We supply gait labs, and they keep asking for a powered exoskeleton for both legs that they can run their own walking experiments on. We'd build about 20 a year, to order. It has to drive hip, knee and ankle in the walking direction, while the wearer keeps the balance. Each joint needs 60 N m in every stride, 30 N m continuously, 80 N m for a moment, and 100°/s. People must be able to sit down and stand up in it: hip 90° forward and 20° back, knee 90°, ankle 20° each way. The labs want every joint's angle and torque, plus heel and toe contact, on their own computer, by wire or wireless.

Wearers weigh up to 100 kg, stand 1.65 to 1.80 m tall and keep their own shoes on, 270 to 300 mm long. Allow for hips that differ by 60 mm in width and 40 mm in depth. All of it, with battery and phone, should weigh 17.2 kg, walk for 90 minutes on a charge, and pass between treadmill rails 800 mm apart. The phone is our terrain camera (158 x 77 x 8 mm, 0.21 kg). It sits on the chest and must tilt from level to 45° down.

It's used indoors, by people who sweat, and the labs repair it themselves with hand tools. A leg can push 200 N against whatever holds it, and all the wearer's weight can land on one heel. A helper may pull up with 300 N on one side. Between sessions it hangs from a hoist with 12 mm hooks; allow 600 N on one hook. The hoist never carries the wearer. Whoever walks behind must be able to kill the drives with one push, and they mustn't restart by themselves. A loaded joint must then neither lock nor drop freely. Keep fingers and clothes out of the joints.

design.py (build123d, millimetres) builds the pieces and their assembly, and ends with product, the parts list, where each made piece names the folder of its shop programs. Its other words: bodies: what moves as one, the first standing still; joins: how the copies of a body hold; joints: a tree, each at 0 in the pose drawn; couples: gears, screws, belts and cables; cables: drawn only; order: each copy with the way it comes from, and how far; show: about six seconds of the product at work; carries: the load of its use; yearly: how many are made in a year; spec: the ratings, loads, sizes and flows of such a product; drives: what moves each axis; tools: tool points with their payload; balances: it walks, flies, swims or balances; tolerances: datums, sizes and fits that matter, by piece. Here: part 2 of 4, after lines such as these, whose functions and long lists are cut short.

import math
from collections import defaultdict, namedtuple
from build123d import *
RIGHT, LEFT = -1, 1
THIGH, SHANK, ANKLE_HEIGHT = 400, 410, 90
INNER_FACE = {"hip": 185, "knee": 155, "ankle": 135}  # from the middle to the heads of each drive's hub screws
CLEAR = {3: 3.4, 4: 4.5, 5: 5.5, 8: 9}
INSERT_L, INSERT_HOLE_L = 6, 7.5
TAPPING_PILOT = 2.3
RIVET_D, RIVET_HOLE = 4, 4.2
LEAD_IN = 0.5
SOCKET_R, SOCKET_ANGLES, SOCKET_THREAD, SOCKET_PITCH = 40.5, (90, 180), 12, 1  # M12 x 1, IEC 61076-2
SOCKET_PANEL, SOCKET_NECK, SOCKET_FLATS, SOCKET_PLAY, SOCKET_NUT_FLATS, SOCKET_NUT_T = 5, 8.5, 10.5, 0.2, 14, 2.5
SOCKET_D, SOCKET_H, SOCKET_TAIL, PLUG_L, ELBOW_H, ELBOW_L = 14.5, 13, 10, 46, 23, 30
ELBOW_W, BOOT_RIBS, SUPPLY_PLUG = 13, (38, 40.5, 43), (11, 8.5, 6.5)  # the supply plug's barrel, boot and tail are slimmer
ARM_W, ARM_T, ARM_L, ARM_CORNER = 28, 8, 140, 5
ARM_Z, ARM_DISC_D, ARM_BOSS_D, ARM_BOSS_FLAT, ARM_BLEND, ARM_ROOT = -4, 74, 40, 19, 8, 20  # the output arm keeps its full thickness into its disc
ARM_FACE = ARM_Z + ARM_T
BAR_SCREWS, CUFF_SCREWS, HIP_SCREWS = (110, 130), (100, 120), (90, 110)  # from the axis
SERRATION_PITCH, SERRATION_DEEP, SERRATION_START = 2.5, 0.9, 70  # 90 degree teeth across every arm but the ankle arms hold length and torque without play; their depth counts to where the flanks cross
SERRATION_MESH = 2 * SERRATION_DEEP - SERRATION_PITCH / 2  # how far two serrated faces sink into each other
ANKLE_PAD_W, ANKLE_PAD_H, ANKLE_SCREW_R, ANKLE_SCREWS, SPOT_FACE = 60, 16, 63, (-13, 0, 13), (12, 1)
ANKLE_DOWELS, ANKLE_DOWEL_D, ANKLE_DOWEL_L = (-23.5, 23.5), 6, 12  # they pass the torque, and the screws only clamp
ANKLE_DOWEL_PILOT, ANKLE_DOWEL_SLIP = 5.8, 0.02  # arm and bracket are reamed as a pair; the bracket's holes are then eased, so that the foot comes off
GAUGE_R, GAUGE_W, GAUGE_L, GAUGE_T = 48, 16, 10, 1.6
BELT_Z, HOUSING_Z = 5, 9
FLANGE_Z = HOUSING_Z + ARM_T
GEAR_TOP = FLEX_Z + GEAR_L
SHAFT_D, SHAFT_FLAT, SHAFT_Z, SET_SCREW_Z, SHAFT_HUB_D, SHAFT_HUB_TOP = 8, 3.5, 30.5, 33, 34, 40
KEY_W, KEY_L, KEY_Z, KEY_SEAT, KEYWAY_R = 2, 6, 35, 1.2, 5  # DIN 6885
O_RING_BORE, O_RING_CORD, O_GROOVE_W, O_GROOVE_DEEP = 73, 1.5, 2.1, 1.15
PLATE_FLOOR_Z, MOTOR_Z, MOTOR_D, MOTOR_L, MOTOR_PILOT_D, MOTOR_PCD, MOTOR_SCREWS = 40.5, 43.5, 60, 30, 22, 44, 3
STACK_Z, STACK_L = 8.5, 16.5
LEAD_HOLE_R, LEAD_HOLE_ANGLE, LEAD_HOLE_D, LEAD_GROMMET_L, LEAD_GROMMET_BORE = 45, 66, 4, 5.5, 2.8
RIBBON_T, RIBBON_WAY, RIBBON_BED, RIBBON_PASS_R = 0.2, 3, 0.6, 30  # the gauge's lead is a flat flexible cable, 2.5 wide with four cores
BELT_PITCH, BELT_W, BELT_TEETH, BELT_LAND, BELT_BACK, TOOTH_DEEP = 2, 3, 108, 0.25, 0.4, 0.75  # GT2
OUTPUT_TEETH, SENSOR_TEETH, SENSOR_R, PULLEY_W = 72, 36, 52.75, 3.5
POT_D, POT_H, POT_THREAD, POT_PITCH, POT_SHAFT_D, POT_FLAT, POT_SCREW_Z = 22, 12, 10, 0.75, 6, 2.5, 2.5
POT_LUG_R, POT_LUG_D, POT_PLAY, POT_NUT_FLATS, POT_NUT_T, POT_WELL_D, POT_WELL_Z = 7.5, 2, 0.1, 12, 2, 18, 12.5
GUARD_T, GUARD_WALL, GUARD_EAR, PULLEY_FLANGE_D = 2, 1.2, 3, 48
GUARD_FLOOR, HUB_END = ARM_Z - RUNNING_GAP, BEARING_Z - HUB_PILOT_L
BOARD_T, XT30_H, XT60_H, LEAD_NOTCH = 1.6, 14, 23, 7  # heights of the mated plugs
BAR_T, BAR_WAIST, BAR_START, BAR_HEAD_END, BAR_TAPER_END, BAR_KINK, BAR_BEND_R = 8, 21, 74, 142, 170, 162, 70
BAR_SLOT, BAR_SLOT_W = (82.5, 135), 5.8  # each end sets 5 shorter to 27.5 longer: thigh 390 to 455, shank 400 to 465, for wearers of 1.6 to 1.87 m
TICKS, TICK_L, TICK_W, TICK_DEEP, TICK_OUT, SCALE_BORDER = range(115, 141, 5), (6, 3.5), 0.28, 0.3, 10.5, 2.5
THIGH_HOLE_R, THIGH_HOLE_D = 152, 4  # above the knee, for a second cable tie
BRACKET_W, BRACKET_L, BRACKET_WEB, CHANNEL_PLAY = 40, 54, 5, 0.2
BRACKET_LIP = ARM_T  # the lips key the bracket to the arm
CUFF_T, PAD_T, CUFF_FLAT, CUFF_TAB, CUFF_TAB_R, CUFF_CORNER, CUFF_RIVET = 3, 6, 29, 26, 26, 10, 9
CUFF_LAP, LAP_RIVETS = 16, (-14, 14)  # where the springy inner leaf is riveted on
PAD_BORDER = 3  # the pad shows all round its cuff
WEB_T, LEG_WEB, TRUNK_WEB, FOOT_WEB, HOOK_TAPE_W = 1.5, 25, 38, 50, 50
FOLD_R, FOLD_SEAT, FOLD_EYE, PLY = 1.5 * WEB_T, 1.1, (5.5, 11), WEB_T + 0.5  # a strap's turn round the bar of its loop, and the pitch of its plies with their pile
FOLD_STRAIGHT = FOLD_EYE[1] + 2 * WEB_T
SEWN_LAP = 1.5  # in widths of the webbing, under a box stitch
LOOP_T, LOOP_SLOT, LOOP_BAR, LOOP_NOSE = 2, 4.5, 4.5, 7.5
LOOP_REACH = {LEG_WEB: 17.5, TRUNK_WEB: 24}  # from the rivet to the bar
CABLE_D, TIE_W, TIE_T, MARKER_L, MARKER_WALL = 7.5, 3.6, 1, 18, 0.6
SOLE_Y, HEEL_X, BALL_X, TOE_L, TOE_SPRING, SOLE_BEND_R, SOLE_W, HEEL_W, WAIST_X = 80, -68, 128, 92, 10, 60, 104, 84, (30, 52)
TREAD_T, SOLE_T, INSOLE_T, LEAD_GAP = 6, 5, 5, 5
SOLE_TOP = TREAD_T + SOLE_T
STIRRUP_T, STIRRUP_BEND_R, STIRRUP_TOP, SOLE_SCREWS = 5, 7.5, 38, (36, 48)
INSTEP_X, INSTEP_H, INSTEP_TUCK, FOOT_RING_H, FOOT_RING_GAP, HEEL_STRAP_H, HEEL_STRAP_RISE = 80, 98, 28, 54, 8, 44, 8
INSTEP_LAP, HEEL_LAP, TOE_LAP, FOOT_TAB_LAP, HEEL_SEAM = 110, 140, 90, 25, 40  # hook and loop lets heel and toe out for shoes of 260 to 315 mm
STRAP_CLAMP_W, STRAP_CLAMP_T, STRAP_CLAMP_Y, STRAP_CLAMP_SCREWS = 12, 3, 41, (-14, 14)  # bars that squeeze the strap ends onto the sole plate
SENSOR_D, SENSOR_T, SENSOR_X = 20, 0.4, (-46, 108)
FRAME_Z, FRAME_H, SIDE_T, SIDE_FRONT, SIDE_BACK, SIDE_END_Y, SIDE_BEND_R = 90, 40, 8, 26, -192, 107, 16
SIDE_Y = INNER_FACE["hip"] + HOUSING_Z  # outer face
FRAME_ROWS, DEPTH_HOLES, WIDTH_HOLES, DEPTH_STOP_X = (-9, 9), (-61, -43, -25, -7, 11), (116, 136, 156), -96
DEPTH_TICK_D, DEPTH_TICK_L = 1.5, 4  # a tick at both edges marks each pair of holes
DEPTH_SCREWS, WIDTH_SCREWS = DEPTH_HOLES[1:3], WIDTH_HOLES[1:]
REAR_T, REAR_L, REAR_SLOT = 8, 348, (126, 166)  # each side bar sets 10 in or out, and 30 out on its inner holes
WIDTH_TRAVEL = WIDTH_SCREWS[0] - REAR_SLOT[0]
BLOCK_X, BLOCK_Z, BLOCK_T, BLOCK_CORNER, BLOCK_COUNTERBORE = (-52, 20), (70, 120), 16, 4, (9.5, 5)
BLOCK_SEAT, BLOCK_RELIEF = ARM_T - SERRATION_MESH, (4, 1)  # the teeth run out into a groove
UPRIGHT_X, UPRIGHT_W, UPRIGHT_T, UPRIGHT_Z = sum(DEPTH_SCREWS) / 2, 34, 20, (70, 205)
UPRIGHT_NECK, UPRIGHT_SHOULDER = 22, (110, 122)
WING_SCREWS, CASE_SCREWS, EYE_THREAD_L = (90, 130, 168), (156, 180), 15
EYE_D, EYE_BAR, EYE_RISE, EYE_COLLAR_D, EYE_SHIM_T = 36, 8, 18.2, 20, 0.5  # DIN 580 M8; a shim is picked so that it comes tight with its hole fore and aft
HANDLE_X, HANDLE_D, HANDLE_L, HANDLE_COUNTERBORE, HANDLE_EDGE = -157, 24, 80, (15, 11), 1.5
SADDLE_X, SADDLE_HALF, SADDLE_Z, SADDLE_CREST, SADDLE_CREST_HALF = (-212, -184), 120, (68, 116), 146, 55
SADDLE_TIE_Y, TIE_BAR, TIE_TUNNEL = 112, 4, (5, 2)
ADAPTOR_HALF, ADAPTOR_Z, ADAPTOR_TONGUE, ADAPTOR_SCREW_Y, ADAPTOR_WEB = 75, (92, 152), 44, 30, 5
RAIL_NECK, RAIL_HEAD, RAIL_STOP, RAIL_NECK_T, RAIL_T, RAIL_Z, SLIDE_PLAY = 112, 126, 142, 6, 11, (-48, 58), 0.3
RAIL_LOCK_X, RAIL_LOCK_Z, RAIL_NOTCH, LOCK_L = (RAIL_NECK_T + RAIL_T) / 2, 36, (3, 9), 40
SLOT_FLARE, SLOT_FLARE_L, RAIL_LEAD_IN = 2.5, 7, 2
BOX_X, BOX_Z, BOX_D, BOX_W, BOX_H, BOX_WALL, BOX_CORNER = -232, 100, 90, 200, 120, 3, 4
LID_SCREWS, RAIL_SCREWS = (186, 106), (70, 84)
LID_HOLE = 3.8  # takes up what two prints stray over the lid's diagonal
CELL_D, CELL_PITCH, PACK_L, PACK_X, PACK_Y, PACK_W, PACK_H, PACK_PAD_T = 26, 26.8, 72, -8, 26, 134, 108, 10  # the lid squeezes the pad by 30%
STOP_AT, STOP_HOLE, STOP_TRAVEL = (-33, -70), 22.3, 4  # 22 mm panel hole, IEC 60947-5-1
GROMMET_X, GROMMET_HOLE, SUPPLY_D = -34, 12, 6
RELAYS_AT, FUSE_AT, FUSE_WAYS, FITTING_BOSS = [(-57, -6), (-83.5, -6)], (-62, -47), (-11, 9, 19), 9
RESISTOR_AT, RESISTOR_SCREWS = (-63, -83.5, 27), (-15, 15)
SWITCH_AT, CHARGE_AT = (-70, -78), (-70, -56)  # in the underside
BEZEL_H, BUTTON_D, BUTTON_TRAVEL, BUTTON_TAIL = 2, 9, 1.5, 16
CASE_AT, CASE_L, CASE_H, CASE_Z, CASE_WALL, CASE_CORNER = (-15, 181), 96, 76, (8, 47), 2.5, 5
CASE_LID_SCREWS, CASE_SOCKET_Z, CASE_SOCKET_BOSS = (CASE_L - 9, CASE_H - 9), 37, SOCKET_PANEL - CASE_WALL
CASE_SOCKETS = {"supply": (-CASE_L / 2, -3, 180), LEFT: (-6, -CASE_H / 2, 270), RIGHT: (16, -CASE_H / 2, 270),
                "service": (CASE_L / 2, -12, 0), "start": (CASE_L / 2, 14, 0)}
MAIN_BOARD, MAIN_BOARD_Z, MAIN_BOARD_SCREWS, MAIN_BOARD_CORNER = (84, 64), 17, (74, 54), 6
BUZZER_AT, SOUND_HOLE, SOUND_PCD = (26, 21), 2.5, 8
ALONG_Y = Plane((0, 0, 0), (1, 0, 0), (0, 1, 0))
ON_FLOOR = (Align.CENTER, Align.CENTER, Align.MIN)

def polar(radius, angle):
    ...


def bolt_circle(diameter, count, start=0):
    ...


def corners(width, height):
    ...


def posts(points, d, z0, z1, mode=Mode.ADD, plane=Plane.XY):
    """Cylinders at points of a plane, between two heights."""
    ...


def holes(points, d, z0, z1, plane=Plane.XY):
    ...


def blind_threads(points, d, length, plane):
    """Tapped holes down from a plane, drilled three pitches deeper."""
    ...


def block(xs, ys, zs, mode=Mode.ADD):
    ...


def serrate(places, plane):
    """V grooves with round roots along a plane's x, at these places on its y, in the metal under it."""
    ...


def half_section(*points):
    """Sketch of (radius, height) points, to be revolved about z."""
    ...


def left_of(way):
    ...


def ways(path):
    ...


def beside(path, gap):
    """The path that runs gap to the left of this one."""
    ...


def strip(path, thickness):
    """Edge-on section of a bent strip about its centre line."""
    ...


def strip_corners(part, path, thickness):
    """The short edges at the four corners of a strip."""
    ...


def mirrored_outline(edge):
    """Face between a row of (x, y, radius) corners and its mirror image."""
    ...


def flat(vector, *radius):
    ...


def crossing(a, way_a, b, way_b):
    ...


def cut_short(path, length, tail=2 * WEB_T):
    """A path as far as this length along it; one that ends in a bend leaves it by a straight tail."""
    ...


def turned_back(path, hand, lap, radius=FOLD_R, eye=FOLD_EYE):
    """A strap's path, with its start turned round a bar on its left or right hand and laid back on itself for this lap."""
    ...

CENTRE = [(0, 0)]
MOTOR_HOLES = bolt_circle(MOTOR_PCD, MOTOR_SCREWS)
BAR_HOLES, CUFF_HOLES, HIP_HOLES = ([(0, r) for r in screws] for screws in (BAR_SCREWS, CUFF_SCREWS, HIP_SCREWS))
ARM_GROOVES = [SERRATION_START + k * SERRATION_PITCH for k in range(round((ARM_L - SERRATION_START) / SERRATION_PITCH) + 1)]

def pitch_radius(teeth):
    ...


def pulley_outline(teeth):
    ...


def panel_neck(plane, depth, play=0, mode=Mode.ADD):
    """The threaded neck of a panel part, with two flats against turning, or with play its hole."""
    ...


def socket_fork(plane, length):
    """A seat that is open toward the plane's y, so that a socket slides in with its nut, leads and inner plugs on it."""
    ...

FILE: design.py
def make_motor_stator():
    with BuildPart() as stator:
        posts(CENTRE, MOTOR_D, 0, 6)  # flange with the Hall sensors
        posts(CENTRE, MOTOR_PILOT_D, -2, MOTOR_L - 4)  # bearing tube
        with BuildSketch(Plane.XY.offset(STACK_Z)):  # twelve wound teeth
            Circle(14)
            with PolarLocations(18.5, 12):
                Rectangle(10, 6)
            with PolarLocations(24, 12):
                Rectangle(1.6, 10)
        extrude(amount=STACK_L)
        holes(CENTRE, SHAFT_D + 2.06, -2, MOTOR_L)
        holes(MOTOR_HOLES, 3, 0, 6)
    return stator.part


def make_motor_rotor():
    with BuildPart() as rotor:
        posts(CENTRE, MOTOR_D, 7, MOTOR_L)
        chamfer(rotor.edges().sort_by(Axis.Z)[-1], 1)
        holes(CENTRE, MOTOR_D - 4, 7, MOTOR_L - 2.5)
        with BuildSketch(Plane.XY.offset(STACK_Z)):  # fourteen magnets
            with PolarLocations(27, 14):
                Rectangle(2.4, 9)
        extrude(amount=STACK_L)
        posts(CENTRE, SHAFT_D + 2, SHAFT_HUB_TOP - MOTOR_Z, MOTOR_L)
        posts(CENTRE, SHAFT_D, SHAFT_Z - MOTOR_Z, 0)
        block((SHAFT_FLAT, SHAFT_D), (-SHAFT_D, SHAFT_D), (SHAFT_Z - MOTOR_Z + 0.8, GEAR_TOP - MOTOR_Z), Mode.SUBTRACT)
        with BuildSketch(Plane.YZ.offset(KEY_SEAT - SHAFT_D / 2)):
            with Locations((0, KEY_Z - MOTOR_Z)):
                SlotOverall(KEY_L, KEY_W, rotation=90)
        extrude(amount=-KEY_W, mode=Mode.SUBTRACT)
    return rotor.part


def make_shaft_key():
    with BuildPart() as key:
        with BuildSketch():
            SlotOverall(KEY_L, KEY_W)
        extrude(amount=KEY_W)
    return key.part


def make_o_ring():
    with BuildPart() as ring:
        Torus((O_RING_BORE + O_RING_CORD) / 2, O_RING_CORD / 2)
    return ring.part


def make_potentiometer_body():
    with BuildPart() as body:
        posts(CENTRE, POT_D, FLANGE_Z, FLANGE_Z + POT_H)
        chamfer(body.edges().sort_by(Axis.Z)[-1], 0.8)
        posts(CENTRE, POT_THREAD, HOUSING_Z + 1, FLANGE_Z)
        posts([(0, POT_LUG_R)], POT_LUG_D, FLANGE_Z - 2, FLANGE_Z)  # at mid-track the shaft's flat faces this lug
        posts([(x, 0) for x in (-4, 0, 4)], 1.5, FLANGE_Z + POT_H, FLANGE_Z + POT_H + 3)
        holes(CENTRE, POT_SHAFT_D + 0.06, HOUSING_Z, FLANGE_Z + 4)
    return body.part


def make_potentiometer_shaft():
    with BuildPart() as shaft:
        posts(CENTRE, POT_SHAFT_D, 0.5, FLANGE_Z + 3.9)
        chamfer(shaft.edges().sort_by(Axis.Z)[0], 0.3)
        block((-POT_SHAFT_D, POT_SHAFT_D), (POT_FLAT, POT_SHAFT_D), (0, HOUSING_Z - 1), Mode.SUBTRACT)
    return shaft.part


def make_sensor_pulley():
    with BuildPart() as pulley:
        extrude(Plane.XY.offset(BELT_Z) * pulley_outline(SENSOR_TEETH), amount=PULLEY_W)
        posts(CENTRE, 25, BELT_Z - 0.6, BELT_Z)
        posts(CENTRE, 15, 0.4, BELT_Z)
        holes(CENTRE, POT_SHAFT_D, 0, HOUSING_Z)
        holes([(0, POT_SCREW_Z)], 3, -8, 0, Plane.XZ)
    return pulley.part


def belt_point(run, height):
    """A point of the belt's right half, run along its pitch line from the bottom and height outside it."""
    large, small = pitch_radius(OUTPUT_TEETH), pitch_radius(SENSOR_TEETH)
    lean = math.asin((large - small) / SENSOR_R)
    wrap, span = large * (math.pi / 2 + lean), SENSOR_R * math.cos(lean)
    if run < wrap:
        return polar(large + height, math.degrees(run / large) - 90)
    if run < wrap + span:
        x, y = polar(large + height, math.degrees(lean))
        return x - (run - wrap) * math.sin(lean), y + (run - wrap) * math.cos(lean)
    x, y = polar(small + height, math.degrees(lean + (run - wrap - span) / small))
    return x, SENSOR_R + y


def make_sensor_belt():
    large, small = (pitch_radius(teeth) + BELT_BACK for teeth in (OUTPUT_TEETH, SENSOR_TEETH))
    lean = math.degrees(math.asin((large - small) / SENSOR_R))
    (x0, y0), (x1, y1) = polar(large, lean), polar(small, lean)
    tooth = ((-0.55, 0), (-0.25, 0.65), (0.25, 0.65), (0.55, 0))
    half = [belt_point(k * BELT_PITCH + u, -BELT_LAND - deep) for k in range(BELT_TEETH // 2 + 1) for u, deep in tooth][2:-2]
    with BuildPart() as belt:
        with BuildSketch():
            with BuildLine():
                ThreePointArc((-x0, y0), (0, -large), (x0, y0))
                Line((x0, y0), (x1, SENSOR_R + y1))
                ThreePointArc((x1, SENSOR_R + y1), (0, SENSOR_R + small), (-x1, SENSOR_R + y1))
                Line((-x1, SENSOR_R + y1), (-x0, y0))
            make_face()
            Polygon(*half, *[(-x, y) for x, y in half[::-1]], align=None, mode=Mode.SUBTRACT)
        extrude(amount=BELT_W)
    return belt.part


def make_strain_gauge_bridge():
    with BuildPart() as bridge:
        with BuildSketch():
            RectangleRounded(GAUGE_W, GAUGE_L, 2)
        extrude(amount=GAUGE_T)
    return bridge.part


def make_lead_grommet():
    with BuildPart() as grommet:
        posts(CENTRE, LEAD_HOLE_D + 0.1, -LEAD_GROMMET_L, 0)
        posts(CENTRE, LEAD_HOLE_D + 1.4, 0, 1)
        holes(CENTRE, LEAD_GROMMET_BORE, -LEAD_GROMMET_L, 1)
    return grommet.part


def make_lead_sleeve():
    with BuildPart() as sleeve:
        posts(CENTRE, LEAD_HOLE_D + 0.1, RIBBON_BED - ARM_T, 0)
        holes(CENTRE, LEAD_GROMMET_BORE, -ARM_T, 0)
    return sleeve.part


def make_socket(*contacts):
    """Contacts are (points, diameter) of each size; their pattern goes with the coding."""
    with BuildPart() as socket:
        posts(CENTRE, SOCKET_D, 0, SOCKET_H)
        with Locations((0, 0, 5)), PolarLocations(SOCKET_D / 2, 12):  # grip
            Box(0.8, 1.2, SOCKET_H, align=ON_FLOOR, mode=Mode.SUBTRACT)
        panel_neck(Plane.XY, SOCKET_NECK)
        posts(CENTRE, 8, -SOCKET_TAIL, 0)
        holes(CENTRE, SOCKET_THREAD, 5, SOCKET_H)
        for points, d in contacts:
            holes(points, d, 1, 5)
    return socket.part


def make_panel_nut(d, across, thickness):
    with BuildPart() as nut:
        with BuildSketch():
            RegularPolygon(across / 2, 6, major_radius=False)
            Circle(d / 2, mode=Mode.SUBTRACT)
        extrude(amount=-thickness)
    return nut.part


def make_bezel(bore, depth):
    """The body of a push button or a jack for a 12 mm hole."""
    with BuildPart() as body:
        posts(CENTRE, SOCKET_D, 0, BEZEL_H)
        chamfer(body.edges().sort_by(Axis.Z)[-1], LEAD_IN)
        panel_neck(Plane.XY, SOCKET_NECK)
        posts(CENTRE, 10, -BUTTON_TAIL, 0)
        holes(CENTRE, bore, -depth, BEZEL_H)
    return body.part


def make_button_body():
    return make_bezel(BUTTON_D + 0.1, BEZEL_H + BUTTON_TRAVEL)


def make_button_cap():
    with BuildPart() as cap:
        posts(CENTRE, BUTTON_D, -BEZEL_H, BEZEL_H)
        chamfer(cap.edges().sort_by(Axis.Z)[-1], 0.3)
    return cap.part


def make_charge_socket():
    with BuildPart() as jack:
        add(make_bezel(5.7, 8))
        posts(CENTRE, 2.5, -8, 0)
    return jack.part


def make_straight_plug(barrel=13.6, boot=11.6, tail=8):
    with BuildPart() as plug:
        revolve(half_section((0, 5.5), (SOCKET_THREAD / 2, 5.5), (SOCKET_THREAD / 2, SOCKET_H), (barrel / 2, SOCKET_H), (barrel / 2, 24), (boot / 2, 26), (boot / 2, 35),
                             (tail / 2 + 0.6, 37), (tail / 2, PLUG_L), (0, PLUG_L)), Axis.Z)
        with Locations((0, 0, SOCKET_H + 2)), PolarLocations(barrel / 2, 12):  # grip
            Box(0.8, 1.2, 7, align=ON_FLOOR, mode=Mode.SUBTRACT)
        for z in BOOT_RIBS:
            posts(CENTRE, tail + 1.6, z, z + 1.2)
    return plug.part


def make_angled_plug():
    half = ELBOW_W / 2
    with BuildPart() as plug:
        with BuildSketch(Plane.XY.offset(ELBOW_H)):
            Circle(half)
            Rectangle(ELBOW_L - 6, 2 * half, align=(Align.MIN, Align.CENTER))
        extrude(amount=half, both=True)
        chamfer(plug.edges().filter_by(Plane.XY), 1)
        posts(CENTRE, SOCKET_THREAD, 5.5, ELBOW_H)
        posts([(0, ELBOW_H)], 8, ELBOW_L - 9, ELBOW_L, plane=Plane.YZ)
    return plug.part


# ======== Leg bars: x down the link from its upper axis, y inward from the upper seat, z across
def bar_path(length, upper, lower):
    step = INNER_FACE[upper] + ARM_FACE - INNER_FACE[lower] - FLANGE_Z
    top = SERRATION_MESH - BAR_T / 2
    return [(BAR_START, top), (BAR_KINK, top, BAR_BEND_R), (length - BAR_KINK, top + step, BAR_BEND_R), (length - BAR_START, top + step)]


THIGH_PATH, SHANK_PATH = bar_path(THIGH, "hip", "knee"), bar_path(SHANK, "knee", "ankle")
BAR_GROOVES = [r + 1.5 * SERRATION_PITCH for r in ARM_GROOVES]


def bar_grooves(path):
    """The grooves of each end, and the level of the inner face there."""
    length = path[-1][0] + BAR_START
    return [(BAR_GROOVES, path[0][1] + BAR_T / 2), ([length - x for x in BAR_GROOVES[::-1]], path[-1][1] + BAR_T / 2)]


def bar_ticks(path):
    """The ends of each engraved line on the bar's outer face: two length scales with long and short ticks, each in its border."""
    length, top, half = path[-1][0] + BAR_START, BAR_START + SCALE_BORDER, ARM_W / 2 - SCALE_BORDER
    lines = [((tick, way * TICK_OUT), (tick, way * (TICK_OUT - TICK_L[bool(tick % 10)]))) for tick in TICKS for way in (-1, 1)]
    lines += [((TICKS[-1], -half), (top, -half)), ((top, -half), (top, half)), ((top, half), (TICKS[-1], half))]
    return [[(start + way * x, y - BAR_T / 2, z) for x, z in line] for start, way, y in ((0, 1, path[0][1]), (length, -1, path[-1][1])) for line in lines]


def bar_blank(path):
    length = path[-1][0] + BAR_START
    edge = [(BAR_START, ARM_W / 2), (BAR_HEAD_END, ARM_W / 2), (BAR_TAPER_END, BAR_WAIST / 2)]
    edge += [(length - x, z) for x, z in edge[::-1]]
    with BuildPart(mode=Mode.PRIVATE) as bar:
        extrude(strip(path, BAR_T), amount=ARM_W, both=True)
        with BuildSketch(Plane.XZ) as outline:
            Polygon(*[(x, -z) for x, z in edge], *edge[::-1], align=None)
            fillet(outline.vertices().group_by(Axis.X)[0] + outline.vertices().group_by(Axis.X)[-1], 3)
            with Locations((sum(BAR_SLOT) / 2, 0), (length - sum(BAR_SLOT) / 2, 0)):
                SlotCenterToCenter(BAR_SLOT[1] - BAR_SLOT[0], BAR_SLOT_W, mode=Mode.SUBTRACT)
        extrude(amount=ARM_L, both=True, mode=Mode.INTERSECT)
    return bar.part


def make_leg_bar(path):
    with BuildPart() as bar:
        add(bar_blank(path))
        for places, level in bar_grooves(path):
            serrate(places, Plane.ZX.offset(level))
        with BuildPart(mode=Mode.SUBTRACT):
            for (x0, y, z0), (x1, _, z1) in bar_ticks(path):
                with Locations(((x0 + x1) / 2, y, (z0 + z1) / 2)):
                    Box(abs(x1 - x0) + TICK_W, 2 * TICK_DEEP, abs(z1 - z0) + TICK_W)
    return bar.part


def make_thigh_bar():
    with BuildPart() as bar:
        add(make_leg_bar(THIGH_PATH))
        holes([(THIGH - THIGH_HOLE_R, 0)], THIGH_HOLE_D, -ARM_L, ARM_L, ALONG_Y)
    return bar.part


def make_shank_bar():
    return make_leg_bar(SHANK_PATH)


def make_cable_tie(length, width):
    """Drawn tight round a cable at the origin and what it is tied to, along x."""
    with BuildPart() as tie:
        with BuildSketch():
            with Locations((length / 2, 0)):
                RectangleRounded(length + CABLE_D + 0.2 + 2 * TIE_T, width + 0.2 + 2 * TIE_T, TIE_T)
                Rectangle(length + CABLE_D + 0.2, width + 0.2, mode=Mode.SUBTRACT)
            with Locations((-CABLE_D / 2 - 2.7, 0)):
                Rectangle(4, 5)
        extrude(amount=TIE_W / 2, both=True)
    return tie.part


def make_cable_marker():
    with BuildPart() as sleeve:
        with BuildSketch():
            Circle(CABLE_D / 2 + MARKER_WALL)
            Circle(CABLE_D / 2, mode=Mode.SUBTRACT)
        extrude(amount=MARKER_L / 2, both=True)
    return sleeve.part


def make_cuff_bracket():
    with BuildPart() as bracket:
        with BuildSketch(Plane.XY.offset(-BRACKET_WEB)):
            with Locations((0, ARM_L - BRACKET_L / 2)):
                RectangleRounded(BRACKET_W, BRACKET_L, 2)
        extrude(amount=BRACKET_WEB + BRACKET_LIP)
        Box(ARM_W + CHANNEL_PLAY, 3 * ARM_L, BRACKET_LIP, align=ON_FLOOR, mode=Mode.SUBTRACT)
        holes(CUFF_HOLES, CLEAR[4], -BRACKET_WEB, 0)
        holes(BAR_HOLES, CLEAR[5], -BRACKET_WEB, 0)  # room for the tips of the bar screws
    return bracket.part


# ======== Cuffs: x forward, y inward from the bracket, z along the leg
def cuff_path(cuff):
    near, far = CUFF_T / 2, cuff.width - CUFF_T / 2
    tab_x, tab_y = polar(CUFF_TAB, cuff.tab_angle)
    return [(CUFF_FLAT + tab_x, near + tab_y), (CUFF_FLAT, near, CUFF_TAB_R), (-cuff.back, near, cuff.back - BRACKET_W / 2),
            (-cuff.back, far, cuff.width / 2 - 10), (CUFF_FLAT, far, CUFF_TAB_R), (CUFF_FLAT + tab_x, far - tab_y)]


def cuff_shell_path(cuff):
    """The stiff outer half, which ends behind the leg."""
    return [*cuff_path(cuff)[:3], (-cuff.back, (cuff.width + CUFF_LAP) / 2)]


def cuff_leaf_path(cuff):
    """The inner half laps behind it. It bends aside to let the leg in, and the strap draws it to the leg's girth."""
    (x, y, radius), *tab = cuff_path(cuff)[3:]
    return [(x - CUFF_T, (cuff.width - CUFF_LAP) / 2), (x - CUFF_T, y, radius), *tab]


def cuff_lap(cuff):
    """The outer face of the lap, z outward."""
    return Plane((-cuff.back - 1.5 * CUFF_T, cuff.width / 2, 0), (0, -1, 0), (-1, 0, 0))


def cuff_seat(cuff):
    """The rivet's seat on the outer face of the stiff half's tab: x toward the tab's end, z outward."""
    path = cuff_path(cuff)
    way = ways(path)[0]
    return Plane(Vector(*path[0]) + way * CUFF_RIVET + left_of(way) * CUFF_T / 2, -way, left_of(way))


def cuff_pad_path(cuff):
    first, *middle, last = path = beside(cuff_path(cuff), -(CUFF_T + PAD_T) / 2)
    return [flat(Vector(*first) - ways(path)[0] * PAD_BORDER), *middle, flat(Vector(*last) + ways(path)[-1] * PAD_BORDER)]


def over_leaf(cuff, ply, tail=2 * WEB_T):
    """The first or second ply of cloth on the leaf, from the tip of its tab backward."""
    return beside(cut_short(cuff_leaf_path(cuff)[::-1], cuff.lap, tail), -CUFF_T / 2 - (ply - 0.5) * WEB_T)


def hook_tape_path(cuff):
    return over_leaf(cuff, 1)


def cuff_strap_path(cuff):
    """Sewn round the loop; it crosses the front of the leg and is hooked down round the leaf."""
    near, hooked = cuff_seat(cuff), over_leaf(cuff, 2, cuff.tail)
    start, end = near.from_local_coords((LOOP_REACH[LEG_WEB], 0, LOOP_T / 2 - FOLD_R)), Vector(*hooked[0])
    peak = crossing(start, near.x_dir, end, ways(hooked)[0])
    front_radius = ((peak - start).length - FOLD_STRAIGHT) * math.tan(math.radians(cuff.tab_angle))
    return turned_back([flat(start), flat(peak, front_radius), *hooked[1:]], RIGHT, SEWN_LAP * LEG_WEB)


def cuff_half(cuff, path):
    with BuildPart(mode=Mode.PRIVATE) as half:
        extrude(strip(path, CUFF_T), amount=cuff.height / 2, both=True)
        fillet(strip_corners(half, path, CUFF_T), CUFF_CORNER)
        holes([(0, z) for z in LAP_RIVETS], RIVET_HOLE, -2 * CUFF_T, 0, cuff_lap(cuff))
    return half.part


def cuff_screw_holes(cuff):
    """Turned over, a cuff fits the other leg."""
    return [(0, z) for z in sorted({way * (r - cuff.centre) for r in CUFF_SCREWS for way in (-1, 1)})]


def make_cuff(cuff):
    with BuildPart() as shell:
        add(cuff_half(cuff, cuff_shell_path(cuff)))
        holes([(0, z) for z in {-cuff.strap_drop, cuff.strap_drop}], RIVET_HOLE, -CUFF_T, 0, cuff_seat(cuff))
        holes(cuff_screw_holes(cuff), CLEAR[4], -CUFF_T, 0, Plane.XZ)
    return shell.part


def driver_holes(cuff):
    """Through the inner side, in line with the cuff's screws."""
    holes(cuff_screw_holes(cuff), 5, -cuff.width - WEB_T, CUFF_T - cuff.width, Plane.XZ)


def make_cuff_leaf(cuff):
    with BuildPart() as leaf:
        add(cuff_half(cuff, cuff_leaf_path(cuff)))
        driver_holes(cuff)
    return leaf.part


def make_hook_tape(cuff):
    with BuildPart() as tape:
        path = hook_tape_path(cuff)
        extrude(strip(path, WEB_T), amount=HOOK_TAPE_W / 2, both=True)
        fillet(strip_corners(tape, path[:1], WEB_T), CUFF_CORNER)
        driver_holes(cuff)
    return tape.part


def make_cuff_pad(cuff):
    path = cuff_pad_path(cuff)
    with BuildPart() as pad:
        extrude(strip(path, PAD_T), amount=cuff.height / 2 + PAD_BORDER, both=True)
        fillet(strip_corners(pad, path, PAD_T), CUFF_CORNER + PAD_BORDER)
    return pad.part


def make_cuff_strap(cuff):
    return make_webbing(cuff_strap_path(cuff), LEG_WEB)


def make_strap_loop(web):
    reach, half = LOOP_REACH[web], web / 2 + 1 + LOOP_BAR
    with BuildPart() as loop:
        with BuildSketch() as outline:
            x, y = polar(LOOP_NOSE, 128)
            shoulder, end = reach - LOOP_SLOT - 1.5, reach + LOOP_BAR
            Polygon((x, -y), (shoulder, -half), (end, -half), (end, half), (shoulder, half), (x, y), align=None)
            fillet([v for v in outline.vertices() if v.X > 0], 3)
            Circle(LOOP_NOSE)
            Circle(RIVET_HOLE / 2, mode=Mode.SUBTRACT)
            with Locations((reach - LOOP_SLOT / 2, 0)):
                RectangleRounded(LOOP_SLOT, web + 2, 1, mode=Mode.SUBTRACT)
        extrude(amount=LOOP_T)
    return loop.part


def make_leg_loop():
    return make_strap_loop(LEG_WEB)


def make_trunk_loop():
    return make_strap_loop(TRUNK_WEB)


# ======== Foot
TOE_PLANE = Plane((BALL_X, 0, 0), polar(1, TOE_SPRING), polar(1, TOE_SPRING + 90))
SOLE_HOLES = corners(*SOLE_SCREWS)
STRAP_SIDE = SOLE_W / 2 - WEB_T / 2
INSTEP_HOLES = [(INSTEP_X + x, way * STRAP_CLAMP_Y) for way in (-1, 1) for x in STRAP_CLAMP_SCREWS]
STIRRUP_X = INNER_FACE["ankle"] + ARM_Z - SOLE_Y - STIRRUP_T / 2
STIRRUP_PATH = [(-HEEL_W / 2, SOLE_TOP + STIRRUP_T / 2), (STIRRUP_X, SOLE_TOP + STIRRUP_T / 2, STIRRUP_BEND_R), (STIRRUP_X, STIRRUP_TOP)]
TUCK = [(STRAP_SIDE, SOLE_TOP + WEB_T / 2, 3), (SOLE_W / 2 - INSTEP_TUCK, SOLE_TOP + WEB_T / 2)]
FOOT_TAB_PATH = turned_back([(STRAP_SIDE, FOOT_RING_H - FOOT_RING_GAP / 2), *TUCK], LEFT, FOOT_TAB_LAP)
FOOT_RING_TOP = FOOT_RING_H + FOOT_RING_GAP / 2
INSTEP_PATH = turned_back([(STRAP_SIDE, FOOT_RING_TOP), (STRAP_SIDE, INSTEP_H, INSTEP_H - FOOT_RING_TOP - FOLD_STRAIGHT), (-STRAP_SIDE, INSTEP_H, 38),
                           *[(-x, *rest) for x, *rest in TUCK]], RIGHT, INSTEP_LAP)
HEEL_STRAP_HALF, HEEL_STRAP_L = STRAP_SIDE - WEB_T, INSTEP_X - HEEL_X + 4 + WEB_T

TOE_TUCK = [flat(TOE_PLANE.from_local_coords((TOE_L - back, 0, SOLE_TOP + INSOLE_T + WEB_T / 2))) for back in (0, SEWN_LAP * LEG_WEB)]
TOE_STRAP_PATH = turned_back([(INSTEP_X - FOOT_WEB / 2 - WEB_T, INSTEP_H - WEB_T), (INSTEP_X + 42, INSTEP_H - WEB_T, 30), (BALL_X + TOE_L - 6, 62, 20), (*TOE_TUCK[0], 4), TOE_TUCK[1]],
                             LEFT, TOE_LAP, WEB_T + PLY / 2, (FOOT_WEB + 3, FOOT_WEB + 9))  # it turns round both plies of the instep strap


def heel_strap_path(outer):
    """Either half of the heel strap, from its seam: x forward from the instep, y outward. The outer one passes inside the ankle's guard and laps over the other."""
    start, past_guard = HEEL_SEAM - FOOT_WEB / 2, INNER_FACE["ankle"] + GUARD_FLOOR - GUARD_T - SOLE_Y - WEB_T
    radius = (past_guard + HEEL_STRAP_HALF + WEB_T) / 2
    heel = [(-HEEL_STRAP_L, past_guard, radius), (-HEEL_STRAP_L, past_guard - 2 * radius, radius), (start, past_guard - 2 * radius)]
    path = [(start, HEEL_STRAP_HALF), (-28, HEEL_STRAP_HALF, 30), (-46, past_guard, 30), *heel]
    to_middle = start + HEEL_STRAP_L + radius * (math.pi / 2 - 1)
    return cut_short(path if outer else beside(path, WEB_T)[::-1], to_middle + HEEL_LAP / 2)


def sole_path(bottom, thickness, start=HEEL_X):
    underside = [(start, 0), (BALL_X, 0, SOLE_BEND_R), flat(TOE_PLANE.from_local_coords((TOE_L, 0, 0)))]
    return beside(underside, bottom + thickness / 2)


TREAD_PATH, SOLE_PATH, INSOLE_PATH = sole_path(0, TREAD_T), sole_path(TREAD_T, SOLE_T), sole_path(SOLE_TOP, INSOLE_T, ANKLE_PAD_W / 2 + LEAD_GAP)


def sole_layer(path, thickness):
    """One layer of the sole: narrow round heel, wide ball, round sprung toe."""
    heel, ball = HEEL_W / 2, SOLE_W / 2
    with BuildPart(mode=Mode.PRIVATE) as layer:
        extrude(strip(path, thickness), amount=ball, both=True)
        with BuildSketch(ALONG_Y):
            with Locations((WAIST_X[1], 0)):
                Rectangle(2 * SOLE_W, 2 * SOLE_W, align=(Align.MAX, Align.CENTER))
            Polygon((HEEL_X + heel, -heel), (WAIST_X[0], -heel), (WAIST_X[1], -ball), (WAIST_X[1], ball), (WAIST_X[0], heel), (HEEL_X + heel, heel), align=None, mode=Mode.SUBTRACT)
            with Locations((HEEL_X + heel, 0)):
                Circle(heel, mode=Mode.SUBTRACT)
        extrude(amount=STIRRUP_TOP, both=True, mode=Mode.SUBTRACT)
        with BuildSketch(TOE_PLANE):
            with Locations((TOE_L - ball, 0)):
                Rectangle(SOLE_W, 2 * SOLE_W, align=(Align.MIN, Align.CENTER))
                Circle(ball, mode=Mode.SUBTRACT)
        extrude(amount=STIRRUP_TOP, both=True, mode=Mode.SUBTRACT)
    return layer.part


def make_tread():
    with BuildPart() as tread:
        add(sole_layer(TREAD_PATH, TREAD_T))
        holes(SOLE_HOLES + INSTEP_HOLES, 10, 0, TREAD_T, ALONG_Y)  # room for the screw heads
    return tread.part


def make_sole_plate():
    with BuildPart() as plate:
        add(sole_layer(SOLE_PATH, SOLE_T))
        holes(SOLE_HOLES, CLEAR[5], TREAD_T, SOLE_TOP, ALONG_Y)
        holes(INSTEP_HOLES, CLEAR[4], TREAD_T, SOLE_TOP, ALONG_Y)
    return plate.part


def make_insole():
    with BuildPart() as insole:
        add(sole_layer(INSOLE_PATH, INSOLE_T))
        with BuildSketch(ALONG_Y):  # the strap ends lie here
            with Locations((INSTEP_X, SOLE_W / 2), (INSTEP_X, -SOLE_W / 2)):
                RectangleRounded(FOOT_WEB + 2, 2 * INSTEP_TUCK + 2, 1)
        extrude(amount=STIRRUP_TOP, mode=Mode.SUBTRACT)
    return insole.part


def make_heel_pad():
    with BuildPart() as pad:
        with BuildSketch():
            with Locations((HEEL_X + HEEL_W / 2, 0)):
                Circle(HEEL_W / 2)
            with Locations((-ANKLE_PAD_W / 2 - LEAD_GAP, 0)):  # the sensor cable lies in the gap
                Rectangle(SOLE_W, SOLE_W, align=(Align.MIN, Align.CENTER), mode=Mode.SUBTRACT)
        extrude(amount=INSOLE_T)
    return pad.part


def make_ankle_bracket():
    """x outward from the middle of the sole, y up from the floor."""
    with BuildPart() as bracket:
        extrude(strip(STIRRUP_PATH, STIRRUP_T), amount=ANKLE_PAD_W / 2, both=True)
        fillet(strip_corners(bracket, STIRRUP_PATH, STIRRUP_T), 3)
        holes([(y, x) for x, y in SOLE_HOLES], 5, SOLE_TOP, SOLE_TOP + STIRRUP_T, ALONG_Y)
        for row, d in ((ANKLE_SCREWS, 5), (ANKLE_DOWELS, ANKLE_DOWEL_D + ANKLE_DOWEL_SLIP)):
            holes([(ANKLE_HEIGHT - ANKLE_SCREW_R, z) for z in row], d, STIRRUP_X - STIRRUP_T, STIRRUP_X + STIRRUP_T, Plane.YZ)
    return bracket.part


def make_webbing(path, width, punched=(), plane=ALONG_Y):
    with BuildPart() as strap:
        extrude(strip(path, WEB_T), amount=width / 2, both=True)
        if punched:
            holes(punched, RIVET_HOLE, -WEB_T, WEB_T, plane)
    return strap.part


def make_foot_tab():
    return make_webbing(FOOT_TAB_PATH, FOOT_WEB, [(STRAP_CLAMP_Y, x) for x in STRAP_CLAMP_SCREWS], ALONG_Y.offset(SOLE_TOP))


def make_instep_strap():
    return make_webbing(INSTEP_PATH, FOOT_WEB, [(-STRAP_CLAMP_Y, x) for x in STRAP_CLAMP_SCREWS], ALONG_Y.offset(SOLE_TOP))


def make_strap_clamp(tapped=True):
    with BuildPart() as bar:
        with BuildSketch():
            RectangleRounded(FOOT_WEB, STRAP_CLAMP_W, 2)
        extrude(amount=STRAP_CLAMP_T)
        if tapped:
            holes([(x, 0) for x in STRAP_CLAMP_SCREWS], 4, 0, STRAP_CLAMP_T)
    return bar.part


def make_heel_strap(outer):
    return make_webbing(heel_strap_path(outer), LEG_WEB)


def make_toe_strap():
    return make_webbing(TOE_STRAP_PATH, LEG_WEB)


def make_foot_ring():
    with BuildPart() as ring:
        with BuildSketch():
            RectangleRounded(FOOT_WEB + 2 + 2 * LOOP_BAR, FOOT_RING_GAP + 2 * LOOP_BAR, 4)
            RectangleRounded(FOOT_WEB + 2, FOOT_RING_GAP, 1, mode=Mode.SUBTRACT)
        extrude(amount=LOOP_T)
    return ring.part


def make_pressure_sensor():
    with BuildPart() as sensor:
        posts(CENTRE, SENSOR_D, 0, SENSOR_T)
    return sensor.part


# ======== Hip frame
SIDE_PATH = [(SIDE_FRONT, SIDE_Y - SIDE_T / 2), (SIDE_BACK + SIDE_T / 2, SIDE_Y - SIDE_T / 2, SIDE_BEND_R), (SIDE_BACK + SIDE_T / 2, SIDE_END_Y)]
SIDE_HOLES = [([(x, z) for x in DEPTH_HOLES for z in FRAME_ROWS], CLEAR[5]), ([(HANDLE_X, 0)], CLEAR[8]), ([(DEPTH_STOP_X, 0)], 5)]
DEPTH_TICKS = [(x, SIDE_Y + DEPTH_TICK_D / 2 - TICK_DEEP) for x in DEPTH_HOLES]
CORNER_HOLES = [(y, z) for y in WIDTH_HOLES for z in FRAME_ROWS]
ADAPTOR_HOLES = [(way * ADAPTOR_SCREW_Y, z) for way in (-1, 1) for z in FRAME_ROWS]
BLOCK_HOLES = [(x, FRAME_Z + z) for x in DEPTH_SCREWS for z in FRAME_ROWS]
BLOCK_GROOVES = [r + SERRATION_PITCH / 2 for r in ARM_GROOVES if r < BLOCK_Z[1]]
UPRIGHT_HOLES = [(x - UPRIGHT_X, z) for x, z in BLOCK_HOLES] + [(0, z) for z in WING_SCREWS]
SADDLE_TIES = [(SADDLE_X[0] + CABLE_D / 2, side * SADDLE_TIE_Y, SADDLE_Z[0] - CABLE_D / 2) for side in (RIGHT, LEFT)]


def make_side_bar():
    with BuildPart() as bar:
        extrude(strip(SIDE_PATH, SIDE_T), amount=FRAME_H / 2, both=True)
        for points, d in SIDE_HOLES:
            holes(points, d, -SIDE_Y, SIDE_T - SIDE_Y, Plane.XZ)
        holes(CORNER_HOLES, CLEAR[5], SIDE_BACK, SIDE_BACK + SIDE_T, Plane.YZ)
        for way in (-1, 1):
            holes(DEPTH_TICKS, DEPTH_TICK_D, way * FRAME_H / 2, way * (FRAME_H / 2 - DEPTH_TICK_L))
    return bar.part


def make_rear_bar():
    with BuildPart() as bar:
        with BuildSketch():
            RectangleRounded(REAR_L, FRAME_H, 3)
            with GridLocations(sum(REAR_SLOT), FRAME_ROWS[1] - FRAME_ROWS[0], 2, 2):  # width adjustment
                SlotCenterToCenter(REAR_SLOT[1] - REAR_SLOT[0], CLEAR[5], mode=Mode.SUBTRACT)
        extrude(amount=REAR_T)
        holes(ADAPTOR_HOLES, 5, 0, REAR_T)
    return bar.part


def make_right_hip_block():
    """x forward, y up from the hip axis, z outward from the side bar."""
    wall = -ARM_W / 2 - BLOCK_RELIEF[0]
    with BuildPart() as hip:
        block(BLOCK_X, BLOCK_Z, (0, BLOCK_T))
        fillet(hip.edges().filter_by(Axis.Z), BLOCK_CORNER)
        block((wall, BLOCK_X[1]), BLOCK_Z, (0, BLOCK_SEAT), Mode.SUBTRACT)
        block((wall, -ARM_W / 2), BLOCK_Z, (0, BLOCK_SEAT + BLOCK_RELIEF[1]), Mode.SUBTRACT)
        serrate(BLOCK_GROOVES, Plane((wall + ARM_W + 1, 0, BLOCK_SEAT), (-1, 0, 0), (0, 0, -1)))
        holes(BLOCK_HOLES + HIP_HOLES, CLEAR[5], 0, BLOCK_T)
        holes(HIP_HOLES, BLOCK_COUNTERBORE[0], BLOCK_T - BLOCK_COUNTERBORE[1], BLOCK_T)
    return hip.part


def make_left_hip_block():
    with BuildPart() as hip:
        add(make_right_hip_block())
        mirror(about=Plane.YZ, mode=Mode.REPLACE)
    return hip.part


def upright_outline(play=0):
    foot, neck = UPRIGHT_W / 2 + play, UPRIGHT_NECK / 2 + play
    return mirrored_outline([(foot, UPRIGHT_Z[0] - play, 3), (foot, UPRIGHT_SHOULDER[0], 10), (neck, UPRIGHT_SHOULDER[1], 10), (neck, UPRIGHT_Z[1], 1)])


def make_upright():
    with BuildPart() as upright:
        extrude(upright_outline(), amount=UPRIGHT_T, dir=(0, 0, 1))
        holes(UPRIGHT_HOLES, 5, 0, UPRIGHT_T)
        holes([(0, z) for z in CASE_SCREWS], 4, 0, UPRIGHT_T)
        blind_threads([(0, -UPRIGHT_T / 2)], 8, EYE_THREAD_L, ALONG_Y.offset(UPRIGHT_Z[1]))
    return upright.part


def make_handle():
    with BuildPart() as handle:
        posts(CENTRE, HANDLE_D, 0, HANDLE_L)
        chamfer(handle.edges().sort_by(Axis.Z)[-1], HANDLE_EDGE)
        holes(CENTRE, CLEAR[8], 0, HANDLE_L)
        holes(CENTRE, HANDLE_COUNTERBORE[0], HANDLE_L - HANDLE_COUNTERBORE[1], HANDLE_L)
    return handle.part


def make_hoist_eye():
    with BuildPart() as eye:  # DIN 580 M8
        revolve(half_section((0, -13), (3.3, -13), (4, -12.3), (4, 0), (EYE_COLLAR_D / 2, 0), (EYE_COLLAR_D / 2, 2.7), (2.2, 6), (0, 6)), Axis.Z)
        with Locations(Location((0, 0, EYE_RISE), (90, 0, 0))):
            Torus((EYE_D - EYE_BAR) / 2, EYE_BAR / 2)
    return eye.part


def make_back_saddle():
    low, high = SADDLE_Z
    edge = [(SADDLE_HALF, low, 3), (SADDLE_HALF, high, 4), (SADDLE_HALF - 28, high, 25), (SADDLE_CREST_HALF, SADDLE_CREST, 35)]
    with BuildPart() as saddle:
        extrude(Plane.YZ.offset(SADDLE_X[0]) * mirrored_outline(edge), amount=SADDLE_X[1] - SADDLE_X[0], dir=(1, 0, 0))
        fillet(saddle.faces().sort_by(Axis.X)[-1].edges(), 2.5)
        block((SIDE_BACK - REAR_T, SIDE_BACK + SLIDE_PLAY), (-REAR_L, REAR_L), (low, FRAME_Z + FRAME_H / 2 + SLIDE_PLAY), Mode.SUBTRACT)
        block((SIDE_BACK - REAR_T, SADDLE_X[1] - 3), (-SADDLE_CREST_HALF, SADDLE_CREST_HALF), (low, SADDLE_CREST - 8), Mode.SUBTRACT)
        for side in (RIGHT, LEFT):  # room for the side bars at their narrowest
            block((SIDE_BACK, SADDLE_X[1]), (side * (SIDE_END_Y - WIDTH_TRAVEL - 1), side * SADDLE_HALF), (low, FRAME_Z + FRAME_H / 2 + SLIDE_PLAY), Mode.SUBTRACT)
        with BuildSketch(Plane.XZ.offset(SADDLE_TIE_Y), Plane.XZ.offset(-SADDLE_TIE_Y)):  # tunnels for the ties of the left leg's cable
            with Locations((SADDLE_X[0], low)):
                Rectangle(CABLE_D + TIE_TUNNEL[1], TIE_BAR + TIE_TUNNEL[1], align=Align.MIN)
                Rectangle(CABLE_D, TIE_BAR, align=Align.MIN, mode=Mode.SUBTRACT)
        extrude(amount=TIE_TUNNEL[0] / 2, both=True, mode=Mode.SUBTRACT)
        holes([(y, FRAME_Z + z) for y, z in ADAPTOR_HOLES], CLEAR[5], SADDLE_X[0], SIDE_BACK, Plane.YZ)
    return saddle.part


def make_battery_adaptor():
    back, front = BOX_X + SLIDE_PLAY, SADDLE_X[0]
    screws = [(y, FRAME_Z + z) for y, z in ADAPTOR_HOLES]
    lock = [(BOX_X + RAIL_LOCK_X, BOX_Z + RAIL_LOCK_Z)]
    with BuildPart() as adaptor:
        block((back, front), (-ADAPTOR_HALF, ADAPTOR_HALF), ADAPTOR_Z)
        fillet(adaptor.edges().filter_by(Axis.X), 3)
        block((BOX_X + RAIL_T + SLIDE_PLAY, front), (-ADAPTOR_TONGUE, ADAPTOR_TONGUE), (SADDLE_Z[0] + 2, ADAPTOR_Z[0]))
        for width, start in ((RAIL_NECK, BOX_X), (RAIL_HEAD, BOX_X + RAIL_NECK_T)):  # T-slot
            block((start, BOX_X + RAIL_T + SLIDE_PLAY), (-width / 2 - SLIDE_PLAY, width / 2 + SLIDE_PLAY), ADAPTOR_Z, Mode.SUBTRACT)
            for flare, z in ((0, ADAPTOR_Z[1] - SLOT_FLARE_L), (SLOT_FLARE, ADAPTOR_Z[1])):  # its mouth is a funnel
                with BuildSketch(Plane.XY.offset(z)):
                    with Locations((start - flare, 0)):
                        Rectangle(BOX_X + RAIL_T + SLIDE_PLAY - start + 2 * flare, width + 2 * (SLIDE_PLAY + flare), align=(Align.MIN, Align.CENTER))
            loft(mode=Mode.SUBTRACT)
        holes(screws, CLEAR[5], back, front, Plane.YZ)
        holes(screws, 10.5, back, front - ADAPTOR_WEB, Plane.YZ)
        holes(lock, 5, -ADAPTOR_HALF, -RAIL_HEAD / 2, Plane.XZ)
    return adaptor.part


def make_battery_rail():
    """x across, y up, z forward from the box."""
    stop_z, head = ADAPTOR_Z[1] - BOX_Z, RAIL_HEAD / 2
    with BuildPart() as rail:
        with BuildSketch(Plane.XY.offset(RAIL_NECK_T)):
            with Locations((0, sum(RAIL_Z) / 2)):
                RectangleRounded(RAIL_HEAD, RAIL_Z[1] - RAIL_Z[0], 4)
            with Locations((0, (stop_z + RAIL_Z[1]) / 2)):
                RectangleRounded(RAIL_STOP, RAIL_Z[1] - stop_z, 1.5)
            with Locations((head, stop_z - 2.5), (-head, stop_z - 2.5)):  # corner reliefs
                SlotOverall(9, 5, mode=Mode.SUBTRACT)
            with Locations((head, RAIL_LOCK_Z)):
                RectangleRounded(2 * RAIL_NOTCH[0], RAIL_NOTCH[1], 2.5, mode=Mode.SUBTRACT)
        extrude(amount=RAIL_T - RAIL_NECK_T)
        with BuildSketch():
            with Locations((0, sum(RAIL_Z) / 2)):
                RectangleRounded(RAIL_NECK, RAIL_Z[1] - RAIL_Z[0], 4)
        extrude(amount=RAIL_NECK_T)
        with BuildSketch():
            RectangleRounded(RAIL_NECK - 20, RAIL_SCREWS[1] - 12, 8)
        extrude(amount=RAIL_T, mode=Mode.SUBTRACT)
        holes(corners(*RAIL_SCREWS), 4, 0, RAIL_T)
        with Locations(Pos(0, RAIL_Z[0], RAIL_T) * Rot(45, 0, 0)):  # lead-in
            Box(RAIL_STOP, RAIL_LEAD_IN * math.sqrt(2), RAIL_LEAD_IN * math.sqrt(2), mode=Mode.SUBTRACT)
    return rail.part


# ======== Battery
def box_underside(at):
    return Plane((*at, -BOX_H / 2), (1, 0, 0), (0, 0, -1))


def make_battery_box():
    rim = BOX_WALL - BOX_D
    pack_sides = (PACK_Y - PACK_W / 2 - SLIDE_PLAY, PACK_Y + PACK_W / 2 + SLIDE_PLAY)
    with BuildPart() as box:
        with BuildSketch(Plane.YZ):
            RectangleRounded(BOX_W, BOX_H, BOX_CORNER)
        extrude(amount=rim)
        fillet(box.faces().sort_by(Axis.X)[-1].edges(), 1.5)
        with BuildSketch(Plane.YZ.offset(-BOX_WALL)):
            RectangleRounded(BOX_W - 2 * BOX_WALL, BOX_H - 2 * BOX_WALL, 1)
        extrude(amount=-BOX_D, mode=Mode.SUBTRACT)
        with BuildPart():  # ribs and a wall nest the cells
            for y in (PACK_Y - 40, PACK_Y + 40):
                block((-BOX_WALL, PACK_X - PACK_L), (y - 1.5, y + 1.5), (1 - BOX_H / 2, BOX_H / 2 - 1))
            block((-BOX_WALL, PACK_X - PACK_L), (pack_sides[0], BOX_W / 2 - 1), (-1.5, 1.5))
            block((-BOX_WALL, PACK_X - PACK_L / 2), (pack_sides[0] - 2.5, pack_sides[0]), (1 - BOX_H / 2, BOX_H / 2 - 1))
            block((PACK_X, rim), pack_sides, (-PACK_H / 2, PACK_H / 2 + SLIDE_PLAY), Mode.SUBTRACT)
        posts(corners(*LID_SCREWS), 9, rim, -BOX_WALL, plane=Plane.YZ)
        holes(corners(*LID_SCREWS), 4, rim, rim + INSERT_HOLE_L, Plane.YZ)
        posts([*RELAYS_AT, FUSE_AT], 8, -BOX_WALL - FITTING_BOSS, -BOX_WALL, plane=Plane.YZ)
        holes([*RELAYS_AT, FUSE_AT], TAPPING_PILOT, -BOX_WALL - FITTING_BOSS, -BOX_WALL, Plane.YZ)
        x, y, z = RESISTOR_AT
        for rise in RESISTOR_SCREWS:
            block((x, x + FITTING_BOSS), (1 - BOX_W / 2, y + 4), (z + rise - 4, z + rise + 4))
            holes([(y, z + rise)], TAPPING_PILOT, x, x + FITTING_BOSS, Plane.YZ)
        for at in (SWITCH_AT, CHARGE_AT):
            panel_neck(box_underside(at), BOX_WALL, SOCKET_PLAY, Mode.SUBTRACT)
        holes(corners(*RAIL_SCREWS), CLEAR[4], -BOX_WALL, 0, Plane.YZ)
        holes([STOP_AT], STOP_HOLE, BOX_H / 2 - BOX_WALL, BOX_H / 2)
        holes([(GROMMET_X, 0)], GROMMET_HOLE, BOX_W / 2 - BOX_WALL, BOX_W / 2, Plane.XZ)
    return box.part


def make_lid(width, height, corner, thickness, screws, hole=CLEAR[3]):
    """A flat lid whose four lips locate it in its box."""
    inside = (width - 2 * thickness - 2 * SLIDE_PLAY, height - 2 * thickness - 2 * SLIDE_PLAY)
    with BuildPart() as lid:
        with BuildSketch():
            RectangleRounded(width, height, corner)
        extrude(amount=thickness)
        fillet(lid.faces().sort_by(Axis.Z)[-1].edges(), 1.2)
        with BuildSketch():
            Rectangle(*inside)
            Rectangle(inside[0] - 3, inside[1] - 3, mode=Mode.SUBTRACT)
            with Locations(*corners(*screws)):
                Rectangle(12, 12, mode=Mode.SUBTRACT)
        extrude(amount=-2)
        holes(corners(*screws), hole, 0, thickness)
    return lid.part


def make_battery_lid():
    with BuildPart() as lid:
        add(make_lid(BOX_W, BOX_H, BOX_CORNER, BOX_WALL, LID_SCREWS, LID_HOLE))
        with BuildSketch():  # ribs against curling
            with GridLocations(0, PACK_H - 20, 1, 2):
                Rectangle(LID_SCREWS[0], 2)
            with GridLocations(LID_SCREWS[0] - 18, 0, 2, 1):
                Rectangle(2, LID_SCREWS[1])
        extrude(amount=-6)
    return lid.part


def make_cell_pack():
    """Eighteen 26650 cells between two holders; the protection board takes the place of two more."""
    grid = [((column - 2) * CELL_PITCH, (row - 1.5) * CELL_PITCH) for column in range(5) for row in range(4)]
    with BuildPart() as pack:
        for z in (0, PACK_L - 8):
            with BuildSketch(Plane.XY.offset(z)):
                RectangleRounded(PACK_W, PACK_H, CELL_PITCH / 2)
            extrude(amount=8)
        posts(grid[:1] + grid[3:], CELL_D, 8, PACK_L - 8)
        block((-PACK_W / 2, -PACK_W / 2 + 9), (-24, 24), (8, PACK_L - 8))
    return pack.part


def make_pack_pad():
    with BuildPart() as pad:
        with BuildSketch():
            RectangleRounded(PACK_W - 30, PACK_H - 30, 5)
        extrude(amount=PACK_PAD_T)
    return pad.part


def make_stop_button_body():
    with BuildPart() as body:
        posts(CENTRE, 36, 0, 11)
        chamfer(body.edges().sort_by(Axis.Z)[-1], 1)
        posts(CENTRE, 22, -13, 0)
        holes(CENTRE, 30.2, 10 - STOP_TRAVEL, 11)
    return body.part


def make_stop_button_head():
    with BuildPart() as head:
        revolve(half_section((0, 10), (15, 10), (15, 15), (18, 15), (20, 29), (20, 33), (0, 33)), Axis.Z)
        fillet(head.edges().filter_by(GeomType.CIRCLE).sort_by(Axis.Z)[-1], 3)
        holes(bolt_circle(42, 18), 3.6, 20, 33)  # grip for the twist that releases it
    return head.part


def make_stop_button_nut():
    with BuildPart() as nut:
        with BuildSketch(Plane.XY.offset(-BOX_WALL)):
            RegularPolygon(15, 8)
            Circle(11, mode=Mode.SUBTRACT)
        extrude(amount=-6)
    return nut.part


def make_stop_button_contacts():
    with BuildPart() as contacts:
        block((-15, 15), (-15, 15), (-19, -13))
        for ys in ((-10, -0.2), (0.2, 10)):
            block((-19, 19), ys, (-47, -19))
    return contacts.part


def make_power_relay():
    with BuildPart() as relay:
        block((-13, 13), (-32, -6), (0, 26))
        fillet(relay.edges().filter_by(Axis.Z), 2)
        block((-6, 6), (-6, 5), (0, 2))
        for x, y in corners(16, 14) + CENTRE:
            block((x - 3, x + 3), (y - 19.4, y - 18.6), (26, 34))
        holes(CENTRE, CLEAR[3], 0, 2)
    return relay.part


def make_fuse_holder():
    with BuildPart() as holder:
        block((FUSE_WAYS[0], FUSE_WAYS[-1]), (-6, 6), (0, 2))
        for x in FUSE_WAYS:  # blade fuses for the drives, the charger and the logic
            block((x - 4.5, x + 4.5), (-6, 6), (0, 20))
        holes(CENTRE, CLEAR[3], 0, 2)
    return holder.part


def make_power_resistor():
    with BuildPart() as resistor:  # SOT-227
        with BuildSketch():
            RectangleRounded(25, 38, 3)
        extrude(amount=2)
        block((-12.5, 12.5), (-11, 11), (2, 12))
        holes([(0, y) for y in RESISTOR_SCREWS], CLEAR[3], 0, 2)
    return resistor.part


def make_grommet():
    bore, neck = SUPPLY_D / 2, GROMMET_HOLE / 2
    with BuildPart() as grommet:
        revolve(half_section((bore, -BOX_WALL - 2), (neck, -BOX_WALL - 2), (neck + 1, -BOX_WALL), (neck, -BOX_WALL), (neck, 0), (10, 0), (9, 2.5), (bore + 1.5, 7), (bore, 7)), Axis.Z)
    return grommet.part


def make_anchor_tie():
    """Drawn tight on the supply cable behind its grommet, to take a pull off the terminals."""
    with BuildPart() as tie:
        with BuildSketch():
            Circle(SUPPLY_D / 2 + TIE_T)
            with Locations((SUPPLY_D / 2 + 2, 0)):
                Rectangle(4, 5)
            Circle(SUPPLY_D / 2, mode=Mode.SUBTRACT)
        extrude(amount=-TIE_W)
    return tie.part


# ======== Controller
CASE_FEET = [(UPRIGHT_X - CASE_AT[0], z - CASE_AT[1]) for z in CASE_SCREWS]


def case_port(name):
    x, y, angle = CASE_SOCKETS[name]
    return Plane((x, y, CASE_SOCKET_Z), polar(1, angle + 90), polar(1, angle)).offset(CASE_SOCKET_BOSS)


def make_controller_case():
    low, high = CASE_Z
    floor = low + CASE_WALL
    with BuildPart() as case:
        with BuildSketch(Plane.XY.offset(low)):
            RectangleRounded(CASE_L, CASE_H, CASE_CORNER)
        extrude(amount=high - low)
        fillet(case.faces().sort_by(Axis.Z)[0].edges(), 1.5)
        with BuildSketch(Plane.XY.offset(floor)):
            Rectangle(CASE_L - 2 * CASE_WALL, CASE_H - 2 * CASE_WALL)
            with Locations(*corners(CASE_L, CASE_H)):
                RectangleRounded(17, 17, 4, mode=Mode.SUBTRACT)
        extrude(amount=high, mode=Mode.SUBTRACT)
        holes(corners(*CASE_LID_SCREWS), 4, high - INSERT_HOLE_L, high)
        posts(corners(*MAIN_BOARD_SCREWS), 7, low - 2, MAIN_BOARD_Z)
        holes(corners(*MAIN_BOARD_SCREWS), TAPPING_PILOT, MAIN_BOARD_Z - 9, MAIN_BOARD_Z)
        posts(CASE_FEET, 18, 0, low)
        holes(CASE_FEET, CLEAR[4], 0, floor)
        for name in CASE_SOCKETS:
            with BuildSketch(case_port(name)):
                Circle(SOCKET_D / 2 + 1.5)
                Rectangle(SOCKET_D + 3, high - CASE_SOCKET_Z, align=(Align.CENTER, Align.MIN))
            extrude(amount=-CASE_SOCKET_BOSS)
            socket_fork(case_port(name), high - CASE_SOCKET_Z)
    return case.part


def make_controller_lid():
    with BuildPart() as lid:
        add(make_lid(CASE_L, CASE_H, CASE_CORNER, CASE_WALL, CASE_LID_SCREWS))
        for name in CASE_SOCKETS:  # tongues close the sockets' forks
            with BuildSketch(Plane(Pos(0, 0, -CASE_Z[1]) * case_port(name).offset(-CASE_SOCKET_BOSS).location)):
                Rectangle(SOCKET_FLATS - SOCKET_PLAY, CASE_Z[1] - CASE_SOCKET_Z, align=(Align.CENTER, Align.MIN))
                Circle(SOCKET_THREAD / 2 + SOCKET_PLAY, mode=Mode.SUBTRACT)
            extrude(amount=SLIDE_PLAY - CASE_WALL)
        holes(CENTRE + bolt_circle(SOUND_PCD, 6), SOUND_HOLE, 0, CASE_WALL, Plane((*BUZZER_AT, 0), (1, 0, 0)))
    return lid.part


def make_main_board():
    with BuildPart() as board:
        with BuildSketch():
            RectangleRounded(*MAIN_BOARD, MAIN_BOARD_CORNER)
        extrude(amount=BOARD_T)
        holes(corners(*MAIN_BOARD_SCREWS), 3.2, 0, BOARD_T)
    return board.part
